Our public training college teaches young people to build, set up and fly small camera drones. We invite tenders for the bare frame of a freestyle FPV quadcopter with 3.5 inch (89 mm) propellers; everything that goes on it is bought separately.

1. We need 300 frames a year. This is a cheap product, and price weighs heavily in the award.
2. Each of the four motors is up to 25 mm across, pulls 5 N and has four M2 threads on a 12 mm circle. A shaft clip 4 mm across stands out below it.
3. Two circuit boards, 12 mm high together, have M3 holes at 20 x 20 mm. A video transmitter up to 30 mm square has M2 holes at 20 x 20 or 25.5 x 25.5 mm.
4. The camera weighs 10 g, is 20 mm wide and high, and at full height reaches 6 mm ahead of and behind its M2 side screws. A second M2 hole lies 6 mm behind each, in a low lug at mid-height. Its upward tilt must be adjustable from 15 to 40 degrees and lockable.
5. A 110 g battery is strapped on top with a 12 mm strap. It must not rest on metal. Pull-outs reach 7 g.
6. The bare frame weighs no more than 85 g and fits a case compartment 175 mm wide, 150 mm long and 40 mm high.
7. The outermost point beyond any motor must take an upward or downward knock of 30 N without breakage.
8. Students must be able to replace one broken motor support outdoors within ten minutes, with hand keys and without removing the boards. We want few kinds of spares.
9. The frame is used outdoors and lands in wet grass.
10. The maker should be a small engineering firm with printing, machining, sheet cutting and coating, and suppliers for moulding, casting, bending and standard hardware.

## Design

**What the brief asks of the structure**

1. Three loads matter. Each motor lifts with 5 N. The battery pulls with 0.11 kg × 9.81 × 7 = 7.6 N, taken as 8 N. A crash puts 30 N on an arm's tip, and this is by far the hardest case.

2. The case compartment and the propellers set the plan. The propellers turn beside the body, so its width counts.

**Arms: a squashed X of four loose pieces**

3. A square X is the obvious layout. To pass a deck 32 mm wide with 4 mm to spare, its motors must stand 64.7 mm from the centre line. That makes a 183 mm diagonal and about 154 mm over the guarded tips, too long for the compartment. I set the arms 35 degrees off the cross axis instead. The motors then stand 129.4 mm apart across and 94 mm fore and aft, on a 160 mm diagonal. Neighbouring propellers pass with 94 − 88.9 = 5.1 mm between them.

4. Arms and bottom plate could be one sheet, with fewer screws. But one broken arm would then scrap the whole plate, and the boards would have to come off. Four separate arms answer need 8. All are one piece, with every second one turned over, so the college stocks one kind of spare arm.

5. Each arm is 4 mm thick. The most stressed section is at its outer clamp screw: 9.6 mm wide less a 2.6 mm hole, with rounded edges, gives 16 mm³. Thrust makes 5 × 59 / 16 = 18 MPa there. A 3 mm sheet would raise that 1.8 times.

**Sheet: carbon laminate, because of the crash**

6. Moulded nylon needs a tool that 300 frames a year won't repay. Routed sheet needs none. Phenolic laminate is cheap, insulates and bears the thrust easily. Carbon laminate is the strong choice, but it is dear and conducts, so a bare solder joint can short on it.

7. The knock decides. 30 N × 75.6 mm / 16 mm³ = 142 MPa, at or above what phenolic laminate takes in bending, and a broken arm would bring the drone down. T700 carbon laminate with half its fibres along the arm takes roughly 500 MPa, 3.5 times as much as the knock asks. I choose it for all plates and arms, at a higher price. This is the main trade-off of the design. The sum leaves out the pinch of the clamp and the peak of stress beside the screw hole, so before I can release the frame, a clamped arm must pass a test at 30 N both ways.

**Clamping the arms under the boards**

8. The arm roots lie between the 2.5 mm bottom plate and a 2 mm central plate. Two screws hold each arm, both from below. The outer one is M2.5 x 10. The inner one is M3 x 25 and goes on upward as a post for the boards.

9. Loose nuts would sit under the boards, out of a spanner's reach. Eight press nuts in the central plate hold themselves.

10. The root straddles its M3 post with an open fork 3.1 mm wide. To change an arm, the student unscrews the motor, takes out the M2.5 screw and slackens the M3 screw half a turn. The arm slides out and the boards stay.

11. The roots are cut square and butt on each other along both centre lines, with 0.05 mm for varnish. This keeps the arms from swinging. All four could still turn together by an estimated 0.8 degrees, but only if all eight screws slip.

**Height: the camera decides**

12. A camera 20 mm high that reaches 6 mm each way needs 2 × √(10² + 6²) = 23.3 mm as it tilts. The standoffs are therefore 24 mm long.

13. The boards have 13.2 mm between press nuts and thin nylon nuts. The posts end 1.5 mm under the top plate, and the strap passes between the nuts, which leave 13.6 mm.

14. Four standoffs are of 6 mm hexagon bar. The two at the nose are of 5 mm bar, because the camera tilts between them: 25.4 − 5 = 20.4 mm. With 6 mm bar it would be 19.4 mm, and the camera would foul.

**Camera seat without brackets**

15. Two upright plates, 1.5 mm thick, stand 20 mm apart with tabs in both decks. They are 0.08 mm taller than the standoffs, so the deck screws clamp them. Screwed brackets would add pieces and weight.

16. A curved slot locks the tilt from 10 to 45 degrees. The pivot hole is an upright slot with 2 mm of travel for other cameras. At either end of that travel the second screw no longer fits the curved slot, and only the grip of the pivot screws holds the tilt.

**Battery deck**

17. The top plate is 2.5 mm thick with lightening windows. Between the middle and front standoffs, 8 N × 76.5 mm / 4 over about 16 mm³ gives 10 MPa. A 2.5 mm rubber pad lifts the battery 0.85 mm clear of the screw heads.

**Making**

- Plates and arms: routed, since a laser burns the resin. Only sheets, cutters and programs change between pieces, and no moulds or dies are made. Cut edges are sealed with matt varnish. The decks are chamfered 0.5 mm on both faces, and the arms are rounded R1.5 where motor wires lie on them.
- Tab slots: the cutter runs out sideways at both ends, which leaves the ends square.
- Standoffs: turned from aluminium 7075-T6 hexagon bar, tapped M3 at both ends and anodised red.
- Pad: laser-cut from adhesive-backed EPDM sheet.
- Bought: twelve M3 x 6, four M2.5 x 10 and four M3 x 25 button screws, eight stainless press nuts and four nylon nuts.
- Wiring: the frame carries none of its own. Motor wires run along the arms and enter by the open sides. As the laminate conducts, polyimide tape goes on the plates under the boards and the transmitter, and heat-shrink tube over other bare solder joints.

**Assembly and service**

1. Press the eight nuts into the central plate from above, so that the screws pull them home.
2. Lay the arms on the bottom plate, every second one turned over. The fork lies 1.06 mm off the arm's axis, so a wrongly turned arm can't be screwed in.
3. Add the central plate, then the stack and clamp screws from below. Stow the nylon nuts at the foot of the posts.
4. Screw on the standoffs. Turn a flat of each front one toward the camera; a corner would touch it.
5. Stand the camera plates in their slots, lower the top plate and fit its six screws. All screws in metal threads get medium threadlocker.
6. Stick on the pad.

In a frame without boards, the stowed nylon nut must be run up before an arm is changed, as it locks the stack screw.

**Check against the brief**

1. Volume: met, no tooling needed. Price: not costed; carbon laminate raises it. As price weighs heavily, the frame must be costed before we tender, also with a cheaper laminate for the top and camera plates, which the knock doesn't size.
2. Motors: met. 12 mm circle, 4.8 mm clip hole, 18 MPa at full thrust. The propellers clear each other by 5.1 mm and the decks by about 4 mm.
3. Boards: met, 13.2 mm high. A taller stack doesn't fit the posts. Transmitter: met, 34 mm free between standoffs, and M2 slots that take both 20 and 25.5 mm.
4. Camera: tilt met with the pivot at the middle of its slot, 10 to 45 degrees, with 0.3 mm to spare above and below at the worst angle. A camera of the full 20 mm width has only the play of the plates in their slots, about 0.1 mm a side. Varnish and a thick sheet can use that up, so the fit in width isn't shown; the tolerances must be summed and the slots set further apart to suit.
5. Battery: met for load (10 MPa, far below what the laminate takes in any direction of the sheet), strap (13.6 mm for 12) and metal contact (0.85 mm clear). The pad's grip in a pull-out is to be tested.
6. Mass: about 76 g, estimated. The carbon laminate makes 29.1 cm³ × 1.6 g/cm³ = 47 g of it, and all else 29 g. That leaves 9 g to spare; a finished frame is to be weighed. Size: met, 157 x 133 x 33 mm.
7. Knock of 30 N: not shown yet. The sum gives 142 MPa in an arm that takes roughly 500 MPa, but the hole's edge, the clamp's pinch and the plates that hold the root must still be worked out. The test of a clamped arm, both ways, is still to be done before release.
8. Arm change: met for keys and boards, with one kind of arm. The ten minutes are to be tested.
9. Wet grass: varnished edges, anodised posts and plated screws; to be tested. Carbon laminate speeds the corrosion of metal that touches it in the wet, so the test must cover the screwed joints.
10. Maker: met. Routing, turning, laser cutting, varnish, anodising and standard hardware are enough.

The frame stands on its screw heads, which will wear on hard ground. Four of them are the stack screws', whose sockets the arm change needs. This stays open: feet that reach below the heads aren't in the model yet and must be added before release.

design.py (build123d, millimetres) builds the pieces and their assembly, and ends with product, the parts list, where each made piece names the folder of its shop programs. Its other words: bodies: what moves as one, the first standing still; joins: how the copies of a body hold; joints: a tree, each at 0 in the pose drawn; after: joints that move first; holds_by: the pair that keeps a setting, or hand, or load; lifted: off the floor for this move; stops: copies that meet at the end of a range; order: each copy with the way it comes from, and how far; show: about six seconds of the product at work; comes_out: pulls right out; carries: the load of its use; yearly: how many are made in a year; spec: the ratings, loads, sizes and flows of such a product.

FILE: design.py
"""The nose points to +y."""

from math import cos, isclose, radians, sin, tan

from build123d import *


# Outlines are lists of corners, (x, y, radius). Those of symmetric shapes give the half at +x, from tail to nose; the arm's give the half at +y, from root to tip.

# ---- Sheets and levels
LAMINATE = "T700 carbon laminate"  # the arms are cut with half of its fibres along them
ALLOY = "aluminium 7075-T6"
PAD_RUBBER = "rubber EPDM"  # 50 Shore A
DECK_T = 2.5
CENTRAL_T = 2.0
ARM_T = 4.0
CAMERA_T = 1.5
PAD_T = 2.5
DECK_CHAMFER = 0.5
CENTRAL_CHAMFER = 0.3
LEAD_IN = 0.3
STANDOFF_L = 24.0
HEAD_H = 1.65  # the frame stands on the heads of its M3 screws
BOTTOM_Z = HEAD_H
ARM_Z = BOTTOM_Z + DECK_T
CENTRAL_Z = ARM_Z + ARM_T
STACK_Z = CENTRAL_Z + CENTRAL_T
TOP_Z = ARM_Z + STANDOFF_L
PAD_Z = TOP_Z + DECK_T

# ---- Holes and fasteners
M2_CLEAR, M25_CLEAR, M3_CLEAR = 2.2, 2.7, 3.2  # ISO 273, fine
M3, M3_PITCH = 3.0, 0.5
M25, M25_PITCH = 2.5, 0.45
FRAME_SCREW_L, FRAME_HEAD_D, FRAME_KEY = 6.0, 5.7, 2.0
CLAMP_SCREW_L, CLAMP_HEAD_D, CLAMP_HEAD_H, CLAMP_KEY = 10.0, 4.7, 1.4, 1.5
STACK_SCREW_L = 25.0  # through bottom plate, arm and central plate, and on as a post for the boards
PRESS_NUT_D, PRESS_NUT_H, PRESS_NUT_CHAMFER = 5.56, 1.5, 0.3  # broaching nuts for laminates, KF2 pattern, alike in M2.5 and M3
PRESS_HOLE_D, PRESS_KNURL_D, PRESS_SHANK_L = 4.25, 4.68, 1.53
PRESS_SHANK_D = PRESS_HOLE_D + 0.04  # the knurl cuts its own grooves, and is drawn as a plain tight shank
NUT_AF, NUT_H, NUT_CHAMFER = 5.5, 1.8, 0.35  # thin nylon nut, ISO 4035 pattern

# ---- Arm: x runs outward from the point where its axis crosses the frame's centre line
ARM_ANGLE = 35.0
ARM_OFFSET = 1.7  # that point lies this far before or behind the frame's middle
ARM_EDGE_R = 1.5
MOTOR_AT = 79.0  # gives a motor diagonal of 160
MOTOR_PCD = 12.0  # standard 4 x M2 seat of 15xx to 20xx outrunners
MOTOR_CLIP_D = 4.8
CLAMP_SCREW_AT = 20.0
CLAMP_HOLE_D = M25 + 0.1  # a close fit, which keeps the root against its neighbours
ROOT_GAP = 0.05  # the square-cut roots butt on each other along both centre lines of the frame; this is room for their varnish
ROOT_CORNER_R = 0.3
FORK_W, FORK_END_PLAY = M3 + 0.1, 0.2  # the root straddles its stack screw, so that the arm slides out under the boards
ARM_ROOT = [(-3, 5.2, 2), (14, 5.2, 30)]  # before its end is cut to the neighbours; it just passes the middle standoff
ARM_SHANK = [(37, 3.7, 250), (66, 3.5, 16)]
ARM_PAD = [(74.2, 7.7, 2.5), (79.5, 5.8, 7), (86.6, 8, 7), (92, 4.2, 20), (96.6, 0, 2)]
ARM_DROP = [(64.2, 0, 1.2), (71.3, 2.6, 1.6)]
ARM_GUARD_WINDOW = [(86.1, 0, 2.2), (89.5, 3.4, 1.8), (93.1, 0, 1.2)]

# ---- Standoffs
REAR_POST = (11.0, -62.5)
MIDDLE_POST = (13.75, -22.0)
FRONT_POST = (12.7, 54.5)
STANDOFF_AF, STANDOFF_HEX_L, STANDOFF_WAIST = 6.0, 4.8, 4.5
STANDOFF_BLEND_L = STANDOFF_L / 2 - STANDOFF_HEX_L  # one arc from hexagon to hexagon
FRONT_AF, FRONT_HEX_L, FRONT_WAIST, FRONT_BLEND_L = 5.0, 4.0, 4.2, 3.5  # slimmer, so that the camera tilts between them
STANDOFF_CHAMFER = 30.0
STANDOFF_LAND = 0.1  # the end face stops this far inside the flats
THREAD_DEPTH, TAP_DRILL_DEPTH = 5.0, 6.5

# ---- Bays for the buyer's electronics
STACK_PITCH = 20.0  # standard 20 x 20 M3 flight stack; a battery strap up to 13 wide passes between its nuts
STACK_SEAT_Z = STACK_Z + PRESS_NUT_H  # the boards sit on the press nuts; until they do, the nylon nuts are stowed there
STACK_ROOM = BOTTOM_Z + STACK_SCREW_L - NUT_H - STACK_SEAT_Z  # 13.2 for two boards on their grommets, under a fully engaged nylon nut
REAR_BAY_Y = -42.5  # a transmitter 33.5 square lies midway between the standoffs
REAR_BAY_PITCHES = (20.0, 25.5)  # standard M2 patterns of video transmitters
CAMERA_WIDTH = 20.0  # micro camera, 19 to 20 wide, with M2 side screws
CAMERA_X = (CAMERA_WIDTH + CAMERA_T) / 2
CAMERA_PIVOT_Y, CAMERA_PIVOT_H = 46.5, STANDOFF_L / 2
CAMERA_RISE = 2.0  # the pivot is an upright slot: a camera with a long front tilts low in it, one with a long back high
CAMERA_LOCK_R, CAMERA_TILT = 6.0, (10.0, 45.0)
CAMERA_NOSE_Y, CAMERA_SHOULDER_Y, CAMERA_EDGE_R = 51.6, 37.0, 4.0
CAMERA_NIP = 0.08  # taller than the standoffs by this, so that the deck screws clamp the shoulders ahead of the tabs
CAMERA_PLATE_H = STANDOFF_L + CAMERA_NIP
TAB_L, TAB_H, TAB_R = 4.0, 2.3, 0.4
REAR_TAB_L = TAB_L - 0.2  # only the front tabs locate the plate lengthwise
TAB_SLOT_L, TAB_SLOT_W = TAB_L + 0.2, CAMERA_T + 0.25  # a slip fit, also when varnished and with a thick sheet
TAB_SLOT_RELIEF = 1.1  # the cutter runs out sideways at both ends, and leaves them square
FRONT_TAB_Y, REAR_TAB_Y = 45.5, 34.0
RELIEF_W, RELIEF_R = 1.7, 0.8  # lets the shoulder beside a tab seat

# ---- Bottom plate
BOTTOM_TAIL = [(0, -73.2, 4), (14.7, -65.8, 3), (14.7, -59.8, 4), (17.1, -55.6, 2.5), (15.5, -48.5, 25), (15.7, -35, 60), (17, -24, 20)]
BOTTOM_LOBES = [(21, -12.6, 3.6), (9.5, 0, 9), (20, 12.4, 3.2)]
BOTTOM_NOSE = [(16, 25, 20), (16, 57.5, 3), (7, 60.5, 4), (0, 58, 3)]
BOTTOM_TAIL_HEX = [(0, -67, 2.5), (6.2, -61.6, 2.5), (6.4, -53, 2), (0, -50, 2)]
BOTTOM_REAR_HEX = [(6.2, -48.3, 2), (9.4, -46, 2), (9.4, -38.3, 2), (6.2, -35.4, 2), (2.8, -38.7, 2), (2.8, -46.6, 2)]
BOTTOM_REAR_KITE = [(0, -35.7, 2), (7.2, -28.8, 2), (0, -6.5, 2)]
BOTTOM_FRONT_KITE = [(0, 7.5, 2), (6.5, 24.5, 2), (0, 31, 2)]
BOTTOM_FRONT_HEX = [(5.6, 31, 2), (7.8, 33, 2), (7.8, 40.5, 2), (5, 43, 2), (2, 40.5, 2), (2, 34.5, 2)]
BOTTOM_NOSE_HEX = [(0, 44, 2), (6, 48, 2), (6, 53, 2), (0, 55, 2)]

# ---- Central plate
LOBE_R = 5.0
CENTRAL_CORE, CENTRAL_BLEND_R = (26.0, 31.0), 2.5  # keeps every press nut 4.4 or more from an edge
SCALLOP_Y, SCALLOP_R = 18.0, 7.0  # keep the kite windows below open
CENTRAL_WINDOW, CENTRAL_WINDOW_R = 6.0, 1.5

# ---- Top plate, and the windows that it shares with the pad
TOP_TAIL = [(0, -56.5, 4), (10.4, -67.4, 2), (14.7, -64.7, 3), (14.7, -56.5, 2), (15.8, -54.6, 0.8), (14.9, -52.5, 4)]
TOP_SIDE = [(15.3, -30, 20), (17.1, -22.5, 8), (15.9, -16, 20), (15.9, -3, 4), (16.8, -0.8, 0.8), (15.9, 1.5, 4)]
TOP_FORK = [(15.9, 57.4, 2.8), (11.5, 58.7, 2.5), (0, 43.4, 2)]
REAR_HEX = [(6.3, -51.6, 1.2), (9.2, -48.7, 1.2), (9.7, -38.2, 1.2), (6.2, -35.1, 1.2), (2.6, -38.5, 1.2), (2.5, -47.3, 1.2)]
REAR_KITE = [(0, -35.5, 2), (6.5, -29.4, 2), (0, -8, 1.8)]
FRONT_KITE = [(0, 11, 1.5), (6.2, 25, 1.5), (0, 31, 1.5)]
PENTAGON_TIP = [(10.1, 14.4, 1.5), (7.1, 15.8, 1.2), (4.7, 11.3, 4), (2.5, 9.5, 1.2)]  # before and behind the central band
PENTAGON_BASE = [(2.4, 5.4, 1.2), (10.1, 4.4, 2)]
FRONT_HEX = [(7.3, 30.3, 1.2), (9.4, 31.5, 1.2), (9.4, 40.8, 1.5), (6.4, 43.5, 1.5), (2.6, 39.5, 1.5), (2.6, 35, 1.2)]

# ---- Battery pad
PAD_TAIL = [(0, -55, 4.5), (7, -59.7, 6), (13.8, -58, 5)]
PAD_NOTCH = [(14.6, -26.2, 2.5), (10.2, -24.4, 3), (10.2, -19.4, 3), (15.1, -17.6, 2.5)]
PAD_NOSE = [(15.1, 21.5, 3), (0, 34.6, 3)]
PAD_BAND = (24.8, 10.0, 1.5)  # the opening across the central band: width, length, corner radius
PAD_BLEND_R = 0.6

SIDES = (1, -1)
QUARTERS = [(1, 1), (-1, 1), (-1, -1), (1, -1)]


def flipped(corners, sx=1, sy=1):
    return [(sx * x, sy * y, r) for x, y, r in corners]


def whole(half, sx=-1, sy=1):
    """A half outline and its mirror image; corners on the mirror line count once."""
    return half + [c for c in flipped(half, sx, sy)[::-1] if c not in half]


def pair(corners):
    return [corners, flipped(corners, sx=-1)]


def both_sides(*spots):
    return [(side * x, y) for x, y in spots for side in SIDES]


def on_arms(distance):
    """The four points that lie this far along the arms."""
    x, y = distance * cos(radians(ARM_ANGLE)), ARM_OFFSET + distance * sin(radians(ARM_ANGLE))
    return [(sx * x, sy * y) for sx, sy in QUARTERS]


def from_arm(x, y):
    """A point of the frame, as the front right arm has it."""
    return Vector(x, y - ARM_OFFSET).rotate(Axis.Z, -ARM_ANGLE)


def rounded(corners):
    """The face inside a list of corners."""
    anticlockwise = sum(a[0] * b[1] - a[1] * b[0] for a, b in zip(corners, corners[1:] + corners[:1])) > 0
    with BuildSketch() as face:
        Polygon(*[(x, y) for x, y, _ in (corners if anticlockwise else corners[::-1])], align=None)
        for x, y, r in corners:
            if r:
                fillet(face.vertices().sort_by_distance((x, y, 0))[0], r)
    return face.sketch


def rims(part):
    """The edges of a plate's two faces."""
    faces = part.faces().sort_by(Axis.Z)
    return faces[0].edges() + faces[-1].edges()


ARM_HEADINGS = [ARM_ANGLE, 180 - ARM_ANGLE, 180 + ARM_ANGLE, -ARM_ANGLE]
POSTS = both_sides(REAR_POST, MIDDLE_POST)
FRONT_POSTS = both_sides(FRONT_POST)
CLAMP_SCREWS = on_arms(CLAMP_SCREW_AT)
STACK_POSTS = [(sx * STACK_PITCH / 2, sy * STACK_PITCH / 2) for sx, sy in QUARTERS]
FRONT_TABS = both_sides((CAMERA_X, FRONT_TAB_Y))
REAR_TABS = both_sides((CAMERA_X, REAR_TAB_Y))
ARM_OUTLINE = whole(ARM_ROOT + ARM_SHANK + ARM_PAD, 1, -1)
SHARED_WINDOWS = [*pair(REAR_HEX), whole(REAR_KITE), whole(FRONT_KITE)]
PENTAGONS = [flipped(PENTAGON_BASE + PENTAGON_TIP, sx, sy) for sx, sy in QUARTERS]


def tab_slot():
    with BuildSketch() as slot:
        Rectangle(TAB_SLOT_W, TAB_SLOT_L)
        with GridLocations(0, TAB_SLOT_L - TAB_SLOT_RELIEF, 1, 2):
            SlotCenterToCenter(TAB_SLOT_W, TAB_SLOT_RELIEF)
    return slot.sketch


def make_arm():
    """Drawn as the front right one. Its neighbours are the same piece turned over; the fork lies off centre, so none goes in wrong."""
    post, reach = from_arm(*STACK_POSTS[0]), 2 * MOTOR_AT
    with BuildPart() as arm:
        extrude(rounded(ARM_OUTLINE), ARM_T)
        fillet(rims(arm.part), ARM_EDGE_R)
        with BuildSketch() as quarter:
            with Locations(from_arm(ROOT_GAP / 2, ROOT_GAP / 2)):
                Rectangle(reach, reach, rotation=-ARM_ANGLE, align=Align.MIN)
            SlotCenterPoint((0, post.Y), (post.X + FORK_END_PLAY, post.Y), FORK_W, mode=Mode.SUBTRACT)
            fillet(quarter.vertices().sort_by_distance((0, 0, 0))[:3], ROOT_CORNER_R)
        extrude(amount=ARM_T, mode=Mode.INTERSECT)
        for window in (ARM_DROP, ARM_GUARD_WINDOW):
            extrude(rounded(whole(window, 1, -1)), ARM_T, mode=Mode.SUBTRACT)
        with Locations((MOTOR_AT, 0, ARM_T)):
            Hole(MOTOR_CLIP_D / 2)
            with PolarLocations(MOTOR_PCD / 2, 4, start_angle=45):
                Hole(M2_CLEAR / 2)
        with Locations((CLAMP_SCREW_AT, 0, ARM_T)):
            Hole(CLAMP_HOLE_D / 2)
    return arm.part


def make_bottom_plate():
    windows = [whole(w) for w in (BOTTOM_TAIL_HEX, BOTTOM_REAR_KITE, BOTTOM_FRONT_KITE, BOTTOM_NOSE_HEX)]
    windows += pair(BOTTOM_REAR_HEX) + pair(BOTTOM_FRONT_HEX)
    with BuildPart() as plate:
        extrude(rounded(whole(BOTTOM_TAIL + BOTTOM_LOBES + BOTTOM_NOSE)), DECK_T)
        for window in windows:
            extrude(rounded(window), DECK_T, mode=Mode.SUBTRACT)
        chamfer(rims(plate.part), DECK_CHAMFER)
        with BuildSketch():
            near, far = (pitch / 2 / cos(radians(45)) for pitch in REAR_BAY_PITCHES)
            with Locations((0, REAR_BAY_Y)), PolarLocations((near + far) / 2, 4, start_angle=45):
                SlotCenterToCenter(far - near, M2_CLEAR)
            with Locations(*FRONT_TABS, *REAR_TABS):
                add(tab_slot())
        extrude(amount=DECK_T, mode=Mode.SUBTRACT)
        with Locations(*POSTS, *FRONT_POSTS, *STACK_POSTS):
            Hole(M3_CLEAR / 2)
        with Locations(*CLAMP_SCREWS):
            Hole(M25_CLEAR / 2)
    return plate.part


def make_top_plate():
    with BuildPart() as plate:
        extrude(rounded(whole(TOP_TAIL + TOP_SIDE + TOP_FORK)), DECK_T)
        for window in SHARED_WINDOWS + PENTAGONS + pair(FRONT_HEX):
            extrude(rounded(window), DECK_T, mode=Mode.SUBTRACT)
        chamfer(rims(plate.part), DECK_CHAMFER)
        with BuildSketch():
            with Locations(*FRONT_TABS):
                add(tab_slot())
        extrude(amount=DECK_T, mode=Mode.SUBTRACT)
        with Locations(*POSTS, *FRONT_POSTS):
            Hole(M3_CLEAR / 2)
    return plate.part


def make_central_plate():
    with BuildPart() as plate:
        with BuildSketch() as outline:
            Rectangle(*CENTRAL_CORE)
            for root, lobe in zip(on_arms(LOBE_R), CLAMP_SCREWS):
                SlotArc(Edge.make_line(root, lobe), 2 * LOBE_R)
            with Locations((0, SCALLOP_Y), (0, -SCALLOP_Y)):
                Circle(SCALLOP_R, mode=Mode.SUBTRACT)
            half_width, half_length = (size / 2 for size in CENTRAL_CORE)
            fillet([v for v in outline.vertices() if isclose(abs(v.X), half_width) or isclose(abs(v.Y), half_length)], CENTRAL_BLEND_R)
            RectangleRounded(CENTRAL_WINDOW, CENTRAL_WINDOW, CENTRAL_WINDOW_R, rotation=45, mode=Mode.SUBTRACT)
        extrude(amount=CENTRAL_T)
        chamfer(rims(plate.part), CENTRAL_CHAMFER)
        with Locations(*CLAMP_SCREWS, *STACK_POSTS):
            Hole(PRESS_HOLE_D / 2)
    return plate.part


def make_camera_plate():
    """Drawn flat: x runs toward the nose, y up from the bottom deck."""
    front, back = FRONT_TAB_Y + TAB_L / 2, FRONT_TAB_Y - TAB_L / 2
    tail, tail_front = REAR_TAB_Y - REAR_TAB_L / 2, REAR_TAB_Y + REAR_TAB_L / 2
    low, deep, r = -CAMERA_NIP / 2, RELIEF_W / 2 + TAB_R, RELIEF_R
    heel = [(tail, CAMERA_PLATE_H / 4, CAMERA_EDGE_R), (tail, -TAB_H, TAB_R), (tail_front, -TAB_H, TAB_R),
            (tail_front, deep, r), (tail_front + RELIEF_W, deep, r), (tail_front + RELIEF_W, low, TAB_R)]
    foot = [(back - RELIEF_W, low, TAB_R), (back - RELIEF_W, deep, r), (back, deep, r), (back, -TAB_H, TAB_R), (front, -TAB_H, TAB_R),
            (front, deep, r), (front + RELIEF_W, deep, r), (front + RELIEF_W, low, TAB_R), (CAMERA_NOSE_Y, low, TAB_R)]
    head = [(x, STANDOFF_L - y, radius) for x, y, radius in [(CAMERA_SHOULDER_Y, low, r), *foot][::-1]]
    with BuildPart() as plate:
        extrude(rounded(heel + foot + head), CAMERA_T)
        with BuildSketch():
            flat, steep = CAMERA_TILT
            with BuildLine(mode=Mode.PRIVATE):
                swing = CenterArc((CAMERA_PIVOT_Y, CAMERA_PIVOT_H), CAMERA_LOCK_R, 180 + flat, steep - flat)
            SlotArc(swing, M2_CLEAR)
            with Locations((CAMERA_PIVOT_Y, CAMERA_PIVOT_H)):
                SlotCenterToCenter(CAMERA_RISE, M2_CLEAR, rotation=90)
        extrude(amount=CAMERA_T, mode=Mode.SUBTRACT)
    return plate.part


def make_battery_pad():
    with BuildPart() as pad:
        with BuildSketch() as opening:
            RectangleRounded(*PAD_BAND)
            for sx, sy in QUARTERS:
                add(rounded(flipped([(PENTAGON_BASE[0][0], 0, 0), (PENTAGON_TIP[0][0], 0, 0)] + PENTAGON_TIP, sx, sy)))
            fillet(opening.vertices().filter_by(lambda v: abs(abs(v.Y) - PAD_BAND[1] / 2) < 0.01 and abs(v.X) < PENTAGON_TIP[0][0] + 0.01), PAD_BLEND_R)
        extrude(rounded(whole(PAD_TAIL + PAD_NOTCH + PAD_NOSE)), PAD_T)
        for window in [opening.sketch, *map(rounded, SHARED_WINDOWS)]:
            extrude(window, PAD_T, mode=Mode.SUBTRACT)
    return pad.part


def across_corners(af):
    return af / cos(radians(30))


def turned_d(af):
    """Waist and chamfers run out at this diameter, just outside the bar's corners."""
    return round(across_corners(af) + 0.1, 1)


def blend_radius(af, waist, length):
    """The arc that leaves the waist tangentially and runs out after this length."""
    rise = (turned_d(af) - waist) / 2
    return (length**2 + rise**2) / (2 * rise)


def standoff(af, hex_l, waist, blend_l):
    """Hexagon bar with a turned waist, chamfered and tapped M3 at both ends."""
    outer, face, middle = turned_d(af) / 2, af / 2 - STANDOFF_LAND, STANDOFF_L / 2
    with BuildPart() as post:
        with BuildSketch(Plane.XZ):
            with BuildLine():
                Polyline((0, middle), (0, 0), (face, 0), (outer, (outer - face) * tan(radians(STANDOFF_CHAMFER))), (outer, hex_l))
                RadiusArc((outer, hex_l), (waist / 2, hex_l + blend_l), blend_radius(af, waist, blend_l))
                if hex_l + blend_l < middle:
                    Line((waist / 2, hex_l + blend_l), (waist / 2, middle))
                Line((waist / 2, middle), (0, middle))
            make_face()
            core = (M3 - M3_PITCH) / 2
            Polygon((0, 0), (M3 / 2 + LEAD_IN, 0), (M3 / 2, LEAD_IN), (M3 / 2, THREAD_DEPTH), (core, THREAD_DEPTH), (core, TAP_DRILL_DEPTH),
                    (0, TAP_DRILL_DEPTH + core / tan(radians(59))), align=None, mode=Mode.SUBTRACT)
            mirror(about=Plane.XZ.offset(-middle))
        revolve(axis=Axis.Z)
        with BuildSketch():
            RegularPolygon(af / 2, 6, major_radius=False)
        extrude(amount=STANDOFF_L, mode=Mode.INTERSECT)
    return post.part


def make_standoff():
    return standoff(STANDOFF_AF, STANDOFF_HEX_L, STANDOFF_WAIST, STANDOFF_BLEND_L)


def make_front_standoff():
    return standoff(FRONT_AF, FRONT_HEX_L, FRONT_WAIST, FRONT_BLEND_L)


# ---- Bought parts
def button_screw(d, length, head_d, head_h, key):
    """ISO 7380."""
    with BuildPart() as screw:
        with BuildSketch(Plane.XZ):
            with BuildLine():
                rim, crown = (head_d / 2, 0.15 * head_h), (0.65 * key, head_h)
                Polyline(crown, (0, head_h), (0, -length), (0.4 * d, -length), (d / 2, 0.1 * d - length), (d / 2, 0), (head_d / 2, 0), rim)
                RadiusArc(crown, rim, 0.75 * head_d)
            make_face()
        revolve(axis=Axis.Z)
        with BuildSketch(Plane.XY.offset(head_h)):
            RegularPolygon(key / 2, 6, major_radius=False)
        extrude(amount=-0.65 * head_h, mode=Mode.SUBTRACT)
    return screw.part


def make_frame_screw():
    return button_screw(M3, FRAME_SCREW_L, FRAME_HEAD_D, HEAD_H, FRAME_KEY)


def make_clamp_screw():
    return button_screw(M25, CLAMP_SCREW_L, CLAMP_HEAD_D, CLAMP_HEAD_H, CLAMP_KEY)


def make_stack_screw():
    return button_screw(M3, STACK_SCREW_L, FRAME_HEAD_D, HEAD_H, FRAME_KEY)


def press_nut(d):
    with BuildPart() as nut:
        Cylinder(PRESS_NUT_D / 2, PRESS_NUT_H, align=(Align.CENTER, Align.CENTER, Align.MIN))
        chamfer(nut.edges().sort_by(Axis.Z)[-1], PRESS_NUT_CHAMFER)
        Cylinder(PRESS_SHANK_D / 2, PRESS_SHANK_L, align=(Align.CENTER, Align.CENTER, Align.MAX))
        Hole(d / 2)
    return nut.part


def make_clamp_nut():
    return press_nut(M25)


def make_stack_nut():
    return press_nut(M3)


def make_nylon_nut():
    with BuildPart() as nut:
        Cylinder(across_corners(NUT_AF) / 2, NUT_H, align=(Align.CENTER, Align.CENTER, Align.MIN))
        chamfer(rims(nut.part), NUT_CHAMFER)
        with BuildSketch():
            RegularPolygon(NUT_AF / 2, 6, major_radius=False)
        extrude(amount=NUT_H, mode=Mode.INTERSECT)
        Hole(M3 / 2)
    return nut.part


if __name__ == "__main__":
    arm, post, front_post, camera_plate = make_arm(), make_standoff(), make_front_standoff(), make_camera_plate()
    frame_screw, clamp_screw, stack_screw = make_frame_screw(), make_clamp_screw(), make_stack_screw()
    clamp_nut, stack_nut, nylon_nut = make_clamp_nut(), make_stack_nut(), make_nylon_nut()
    HEAD_DOWN = (180, 0, 0)
    FACES = [Location(), Location((0, 0, ARM_T), HEAD_DOWN)] * 2  # every second arm is turned over
    assembly = Compound(children=[
        Location((0, 0, BOTTOM_Z)) * make_bottom_plate(),  # Bottom plate-1
        *[Location((x, y, ARM_Z), (0, 0, heading)) * face * arm for (x, y), heading, face in zip(on_arms(0), ARM_HEADINGS, FACES)],  # Arm
        Location((0, 0, CENTRAL_Z)) * make_central_plate(),  # Central plate-1
        *[Location((x, y, ARM_Z)) * post for x, y in both_sides(REAR_POST)],  # Standoff
        *[Location((x, y, ARM_Z), (0, 0, 90)) * post for x, y in both_sides(MIDDLE_POST)],  # Standoff
        *[Location((x, y, ARM_Z), (0, 0, 90)) * front_post for x, y in FRONT_POSTS],  # Front standoff
        *[Location(Plane.YZ.offset(side * CAMERA_X - CAMERA_T / 2)) * Location((0, ARM_Z, 0)) * camera_plate for side in SIDES],  # Camera plate
        Location((0, 0, TOP_Z)) * make_top_plate(),  # Top plate-1
        Location((0, 0, PAD_Z)) * make_battery_pad(),  # Battery pad-1
        *[Location((x, y, STACK_Z)) * clamp_nut for x, y in CLAMP_SCREWS],  # Clamp nut
        *[Location((x, y, BOTTOM_Z), HEAD_DOWN) * frame_screw for x, y in POSTS + FRONT_POSTS],  # Frame screw
        *[Location((x, y, PAD_Z)) * frame_screw for x, y in POSTS + FRONT_POSTS],  # Frame screw
        *[Location((x, y, BOTTOM_Z), HEAD_DOWN) * clamp_screw for x, y in CLAMP_SCREWS],  # Clamp screw
        *[Location((x, y, BOTTOM_Z), HEAD_DOWN) * stack_screw for x, y in STACK_POSTS],  # Stack screw
        *[Location((x, y, STACK_Z)) * stack_nut for x, y in STACK_POSTS],  # Stack nut
        *[Location((x, y, STACK_SEAT_Z)) * nylon_nut for x, y in STACK_POSTS],  # Nylon nut
    ])


def copies(name, first, last):
    return [f"{name}-{n}" for n in range(first, last + 1)]


def put(names, way, travel):
    return {"put": names, "from": way, "travel": travel}


ABOVE, BELOW = [0, 0, 1], [0, 0, -1]
CARBON = {"material": LAMINATE, "finish": "#242426 plastic"}
BRIGHT_SCREW = {"material": "alloy steel 42CrMo4", "finish": "nickel"}  # class 12.9
RED_ALLOY = {"material": ALLOY, "finish": "#d0101e anodised",
             "threads": [{"male": False, "d": M3, "pitch": M3_PITCH, "from": [0, 0, end], "to": [0, 0, abs(end - THREAD_DEPTH)]} for end in (0, STANDOFF_L)]}


def broaching_nut(d, pitch, grams):
    return {"bought": f"broaching press nut KF2 M{d:g}, knurled shank {PRESS_KNURL_D} x {PRESS_SHANK_L}", "material": "stainless steel 304",
            "finish": "stainless steel", "grams": grams,
            "threads": [{"male": False, "d": d, "pitch": pitch, "from": [0, 0, PRESS_NUT_H], "to": [0, 0, -PRESS_SHANK_L]}]}


# The kit is sold without motors, boards or cables. The joints below are the change of a broken arm, given for the rear
# right one: from below, its stack screw is slackened and its clamp screw taken out, and the arm slides out.
# In the bare frame the stowed nylon nut is first run up, as it locks the stack screw.
ARM_WAY = [cos(radians(ARM_HEADINGS[3])), sin(radians(ARM_HEADINGS[3])), 0]
ARM_PULL = 30.0
STACK_SCREW_SLACK = 180.0
NYLON_NUT_UP = 360 * STACK_ROOM / M3_PITCH  # from where it is stowed to its place on top of the boards
NYLON_NUT_END = 360 * (TOP_Z - NUT_H - STACK_SEAT_Z) / M3_PITCH
STACK_SCREW_BACK = NYLON_NUT_UP  # with that nut held or off, the screw comes right out, and a bent post is changed from below
CLAMP_SCREW_OUT = 360 * (CLAMP_SCREW_L + 1) / M25_PITCH
THRUST = 5.0
BATTERY_LOAD = 8.0  # newtons: 110 g in a pull-out at 7 g

product = {
    "name": "Inch FPV quadcopter frame",
    "yearly": 300,
    "pieces": {
        "Bottom plate": {"folder": "bottom_plate", **CARBON},
        "Top plate": {"folder": "top_plate", **CARBON},
        "Central plate": {"folder": "central_plate", **CARBON},
        "Arm": {"folder": "arm", **CARBON},
        "Camera plate": {"folder": "camera_plate", **CARBON},
        "Standoff": {"folder": "standoff", **RED_ALLOY},
        "Front standoff": {"folder": "front_standoff", **RED_ALLOY},
        "Battery pad": {"folder": "battery_pad", "material": PAD_RUBBER, "finish": "#303236 rubber"},
        "Frame screw": {"bought": "ISO7380 M3x6", **BRIGHT_SCREW},
        "Clamp screw": {"bought": "ISO7380 M2.5x10", **BRIGHT_SCREW},
        "Stack screw": {"bought": "ISO7380 M3x25", **BRIGHT_SCREW},
        "Clamp nut": broaching_nut(M25, M25_PITCH, 0.35),
        "Stack nut": broaching_nut(M3, M3_PITCH, 0.3),
        "Nylon nut": {"bought": "nylon thin hexagon nut M3", "material": "PA6", "finish": "black plastic", "grams": 0.04,
                      "threads": [{"male": False, "d": M3, "pitch": M3_PITCH, "from": [0, 0, 0], "to": [0, 0, NUT_H]}]},
    },
    "bodies": {"frame": [], "arm": ["Arm-4"], "stack screw": ["Stack screw-4"], "nylon nut": ["Nylon nut-4"], "clamp screw": ["Clamp screw-4"]},
    "joints": [
        {"name": "raise nylon nut", "type": "screw", "on": "stack screw", "moves": "nylon nut", "at": [*STACK_POSTS[3], STACK_SEAT_Z], "axis": ABOVE,
         "pitch": M3_PITCH, "range": [0, NYLON_NUT_END]},
        {"name": "undo stack screw", "type": "screw", "on": "frame", "moves": "stack screw", "at": [*STACK_POSTS[3], BOTTOM_Z], "axis": BELOW,
         "pitch": M3_PITCH, "range": [0, STACK_SCREW_BACK], "lifted": True, "after": {"raise nylon nut": NYLON_NUT_UP}},
        {"name": "undo clamp screw", "type": "screw", "on": "frame", "moves": "clamp screw", "at": [*CLAMP_SCREWS[3], BOTTOM_Z], "axis": BELOW,
         "pitch": M25_PITCH, "range": [0, CLAMP_SCREW_OUT], "comes_out": True, "lifted": True},
        {"name": "change arm", "type": "slide", "on": "frame", "moves": "arm", "at": [*CLAMP_SCREWS[3], ARM_Z], "axis": ARM_WAY,
         "range": [0, ARM_PULL], "comes_out": True, "lifted": True, "holds_by": ["Arm-4", "Central plate-1"],
         "after": {"raise nylon nut": NYLON_NUT_UP, "undo stack screw": STACK_SCREW_SLACK, "undo clamp screw": CLAMP_SCREW_OUT}},
    ],
    "stops": [
        {"joint": "raise nylon nut", "at": NYLON_NUT_END, "between": ["Nylon nut-4", "Top plate-1"]},
        {"joint": "undo stack screw", "at": STACK_SCREW_BACK, "between": ["Nylon nut-4", "Stack nut-4"]},
        {"joint": "change arm", "at": 0, "between": ["Arm-4", "Arm-3"]},
    ],
    "show": [
        {"move": {"raise nylon nut": NYLON_NUT_UP}, "seconds": 0.8},
        {"move": {"undo stack screw": STACK_SCREW_SLACK, "undo clamp screw": CLAMP_SCREW_OUT}, "seconds": 1},
        {"move": {"change arm": ARM_PULL}, "seconds": 1.4},
        {"move": {"change arm": 0}, "seconds": 1.4},
        {"move": {"undo stack screw": 0, "undo clamp screw": 0}, "seconds": 1},
        {"move": {"raise nylon nut": 0}, "seconds": 0.8},
    ],
    "joins": [
        *[[nut, "Central plate-1", "press"] for nut in copies("Clamp nut", 1, 4) + copies("Stack nut", 1, 4)],
        ["Battery pad-1", "Top plate-1", "glue"],  # the pad is self-adhesive
    ],
    "order": [
        {"group": "clamp", "steps": [
            {"put": ["Central plate-1"]},
            put(copies("Clamp nut", 1, 4) + copies("Stack nut", 1, 4), ABOVE, 5),
        ]},
        {"put": ["Bottom plate-1"]},
        *[put([name], ABOVE, 12) for name in copies("Arm", 1, 4)],
        put(["@clamp"], ABOVE, 15),
        put(copies("Stack screw", 1, 4), BELOW, 29),
        put(copies("Clamp screw", 1, 4), BELOW, 14),
        put(copies("Nylon nut", 1, 4), ABOVE, 18),
        put(copies("Standoff", 1, 4) + copies("Front standoff", 1, 2), ABOVE, 28),
        put(copies("Frame screw", 1, 6), BELOW, 10),
        put(copies("Camera plate", 1, 2), ABOVE, 30),
        put(["Top plate-1"], ABOVE, 50),
        put(copies("Frame screw", 7, 12), ABOVE, 62),
        put(["Battery pad-1"], ABOVE, 72),
    ],
    "carries": [{"on": ["Battery pad-1"], "newtons": BATTERY_LOAD}],
    "spec": {
        "grams": 76,
        "size": [157, 133, 33],
        "mates": [["Arm-1", f"PCD {MOTOR_PCD:g}"], ["Central plate-1", f"holes {STACK_PITCH:g}"]],
        "loads": [{"on": f"Arm-{n}", "newtons": THRUST, "way": ABOVE, "at": [x, y, CENTRAL_Z]} for n, (x, y) in enumerate(on_arms(MOTOR_AT), 1)],
    },
}
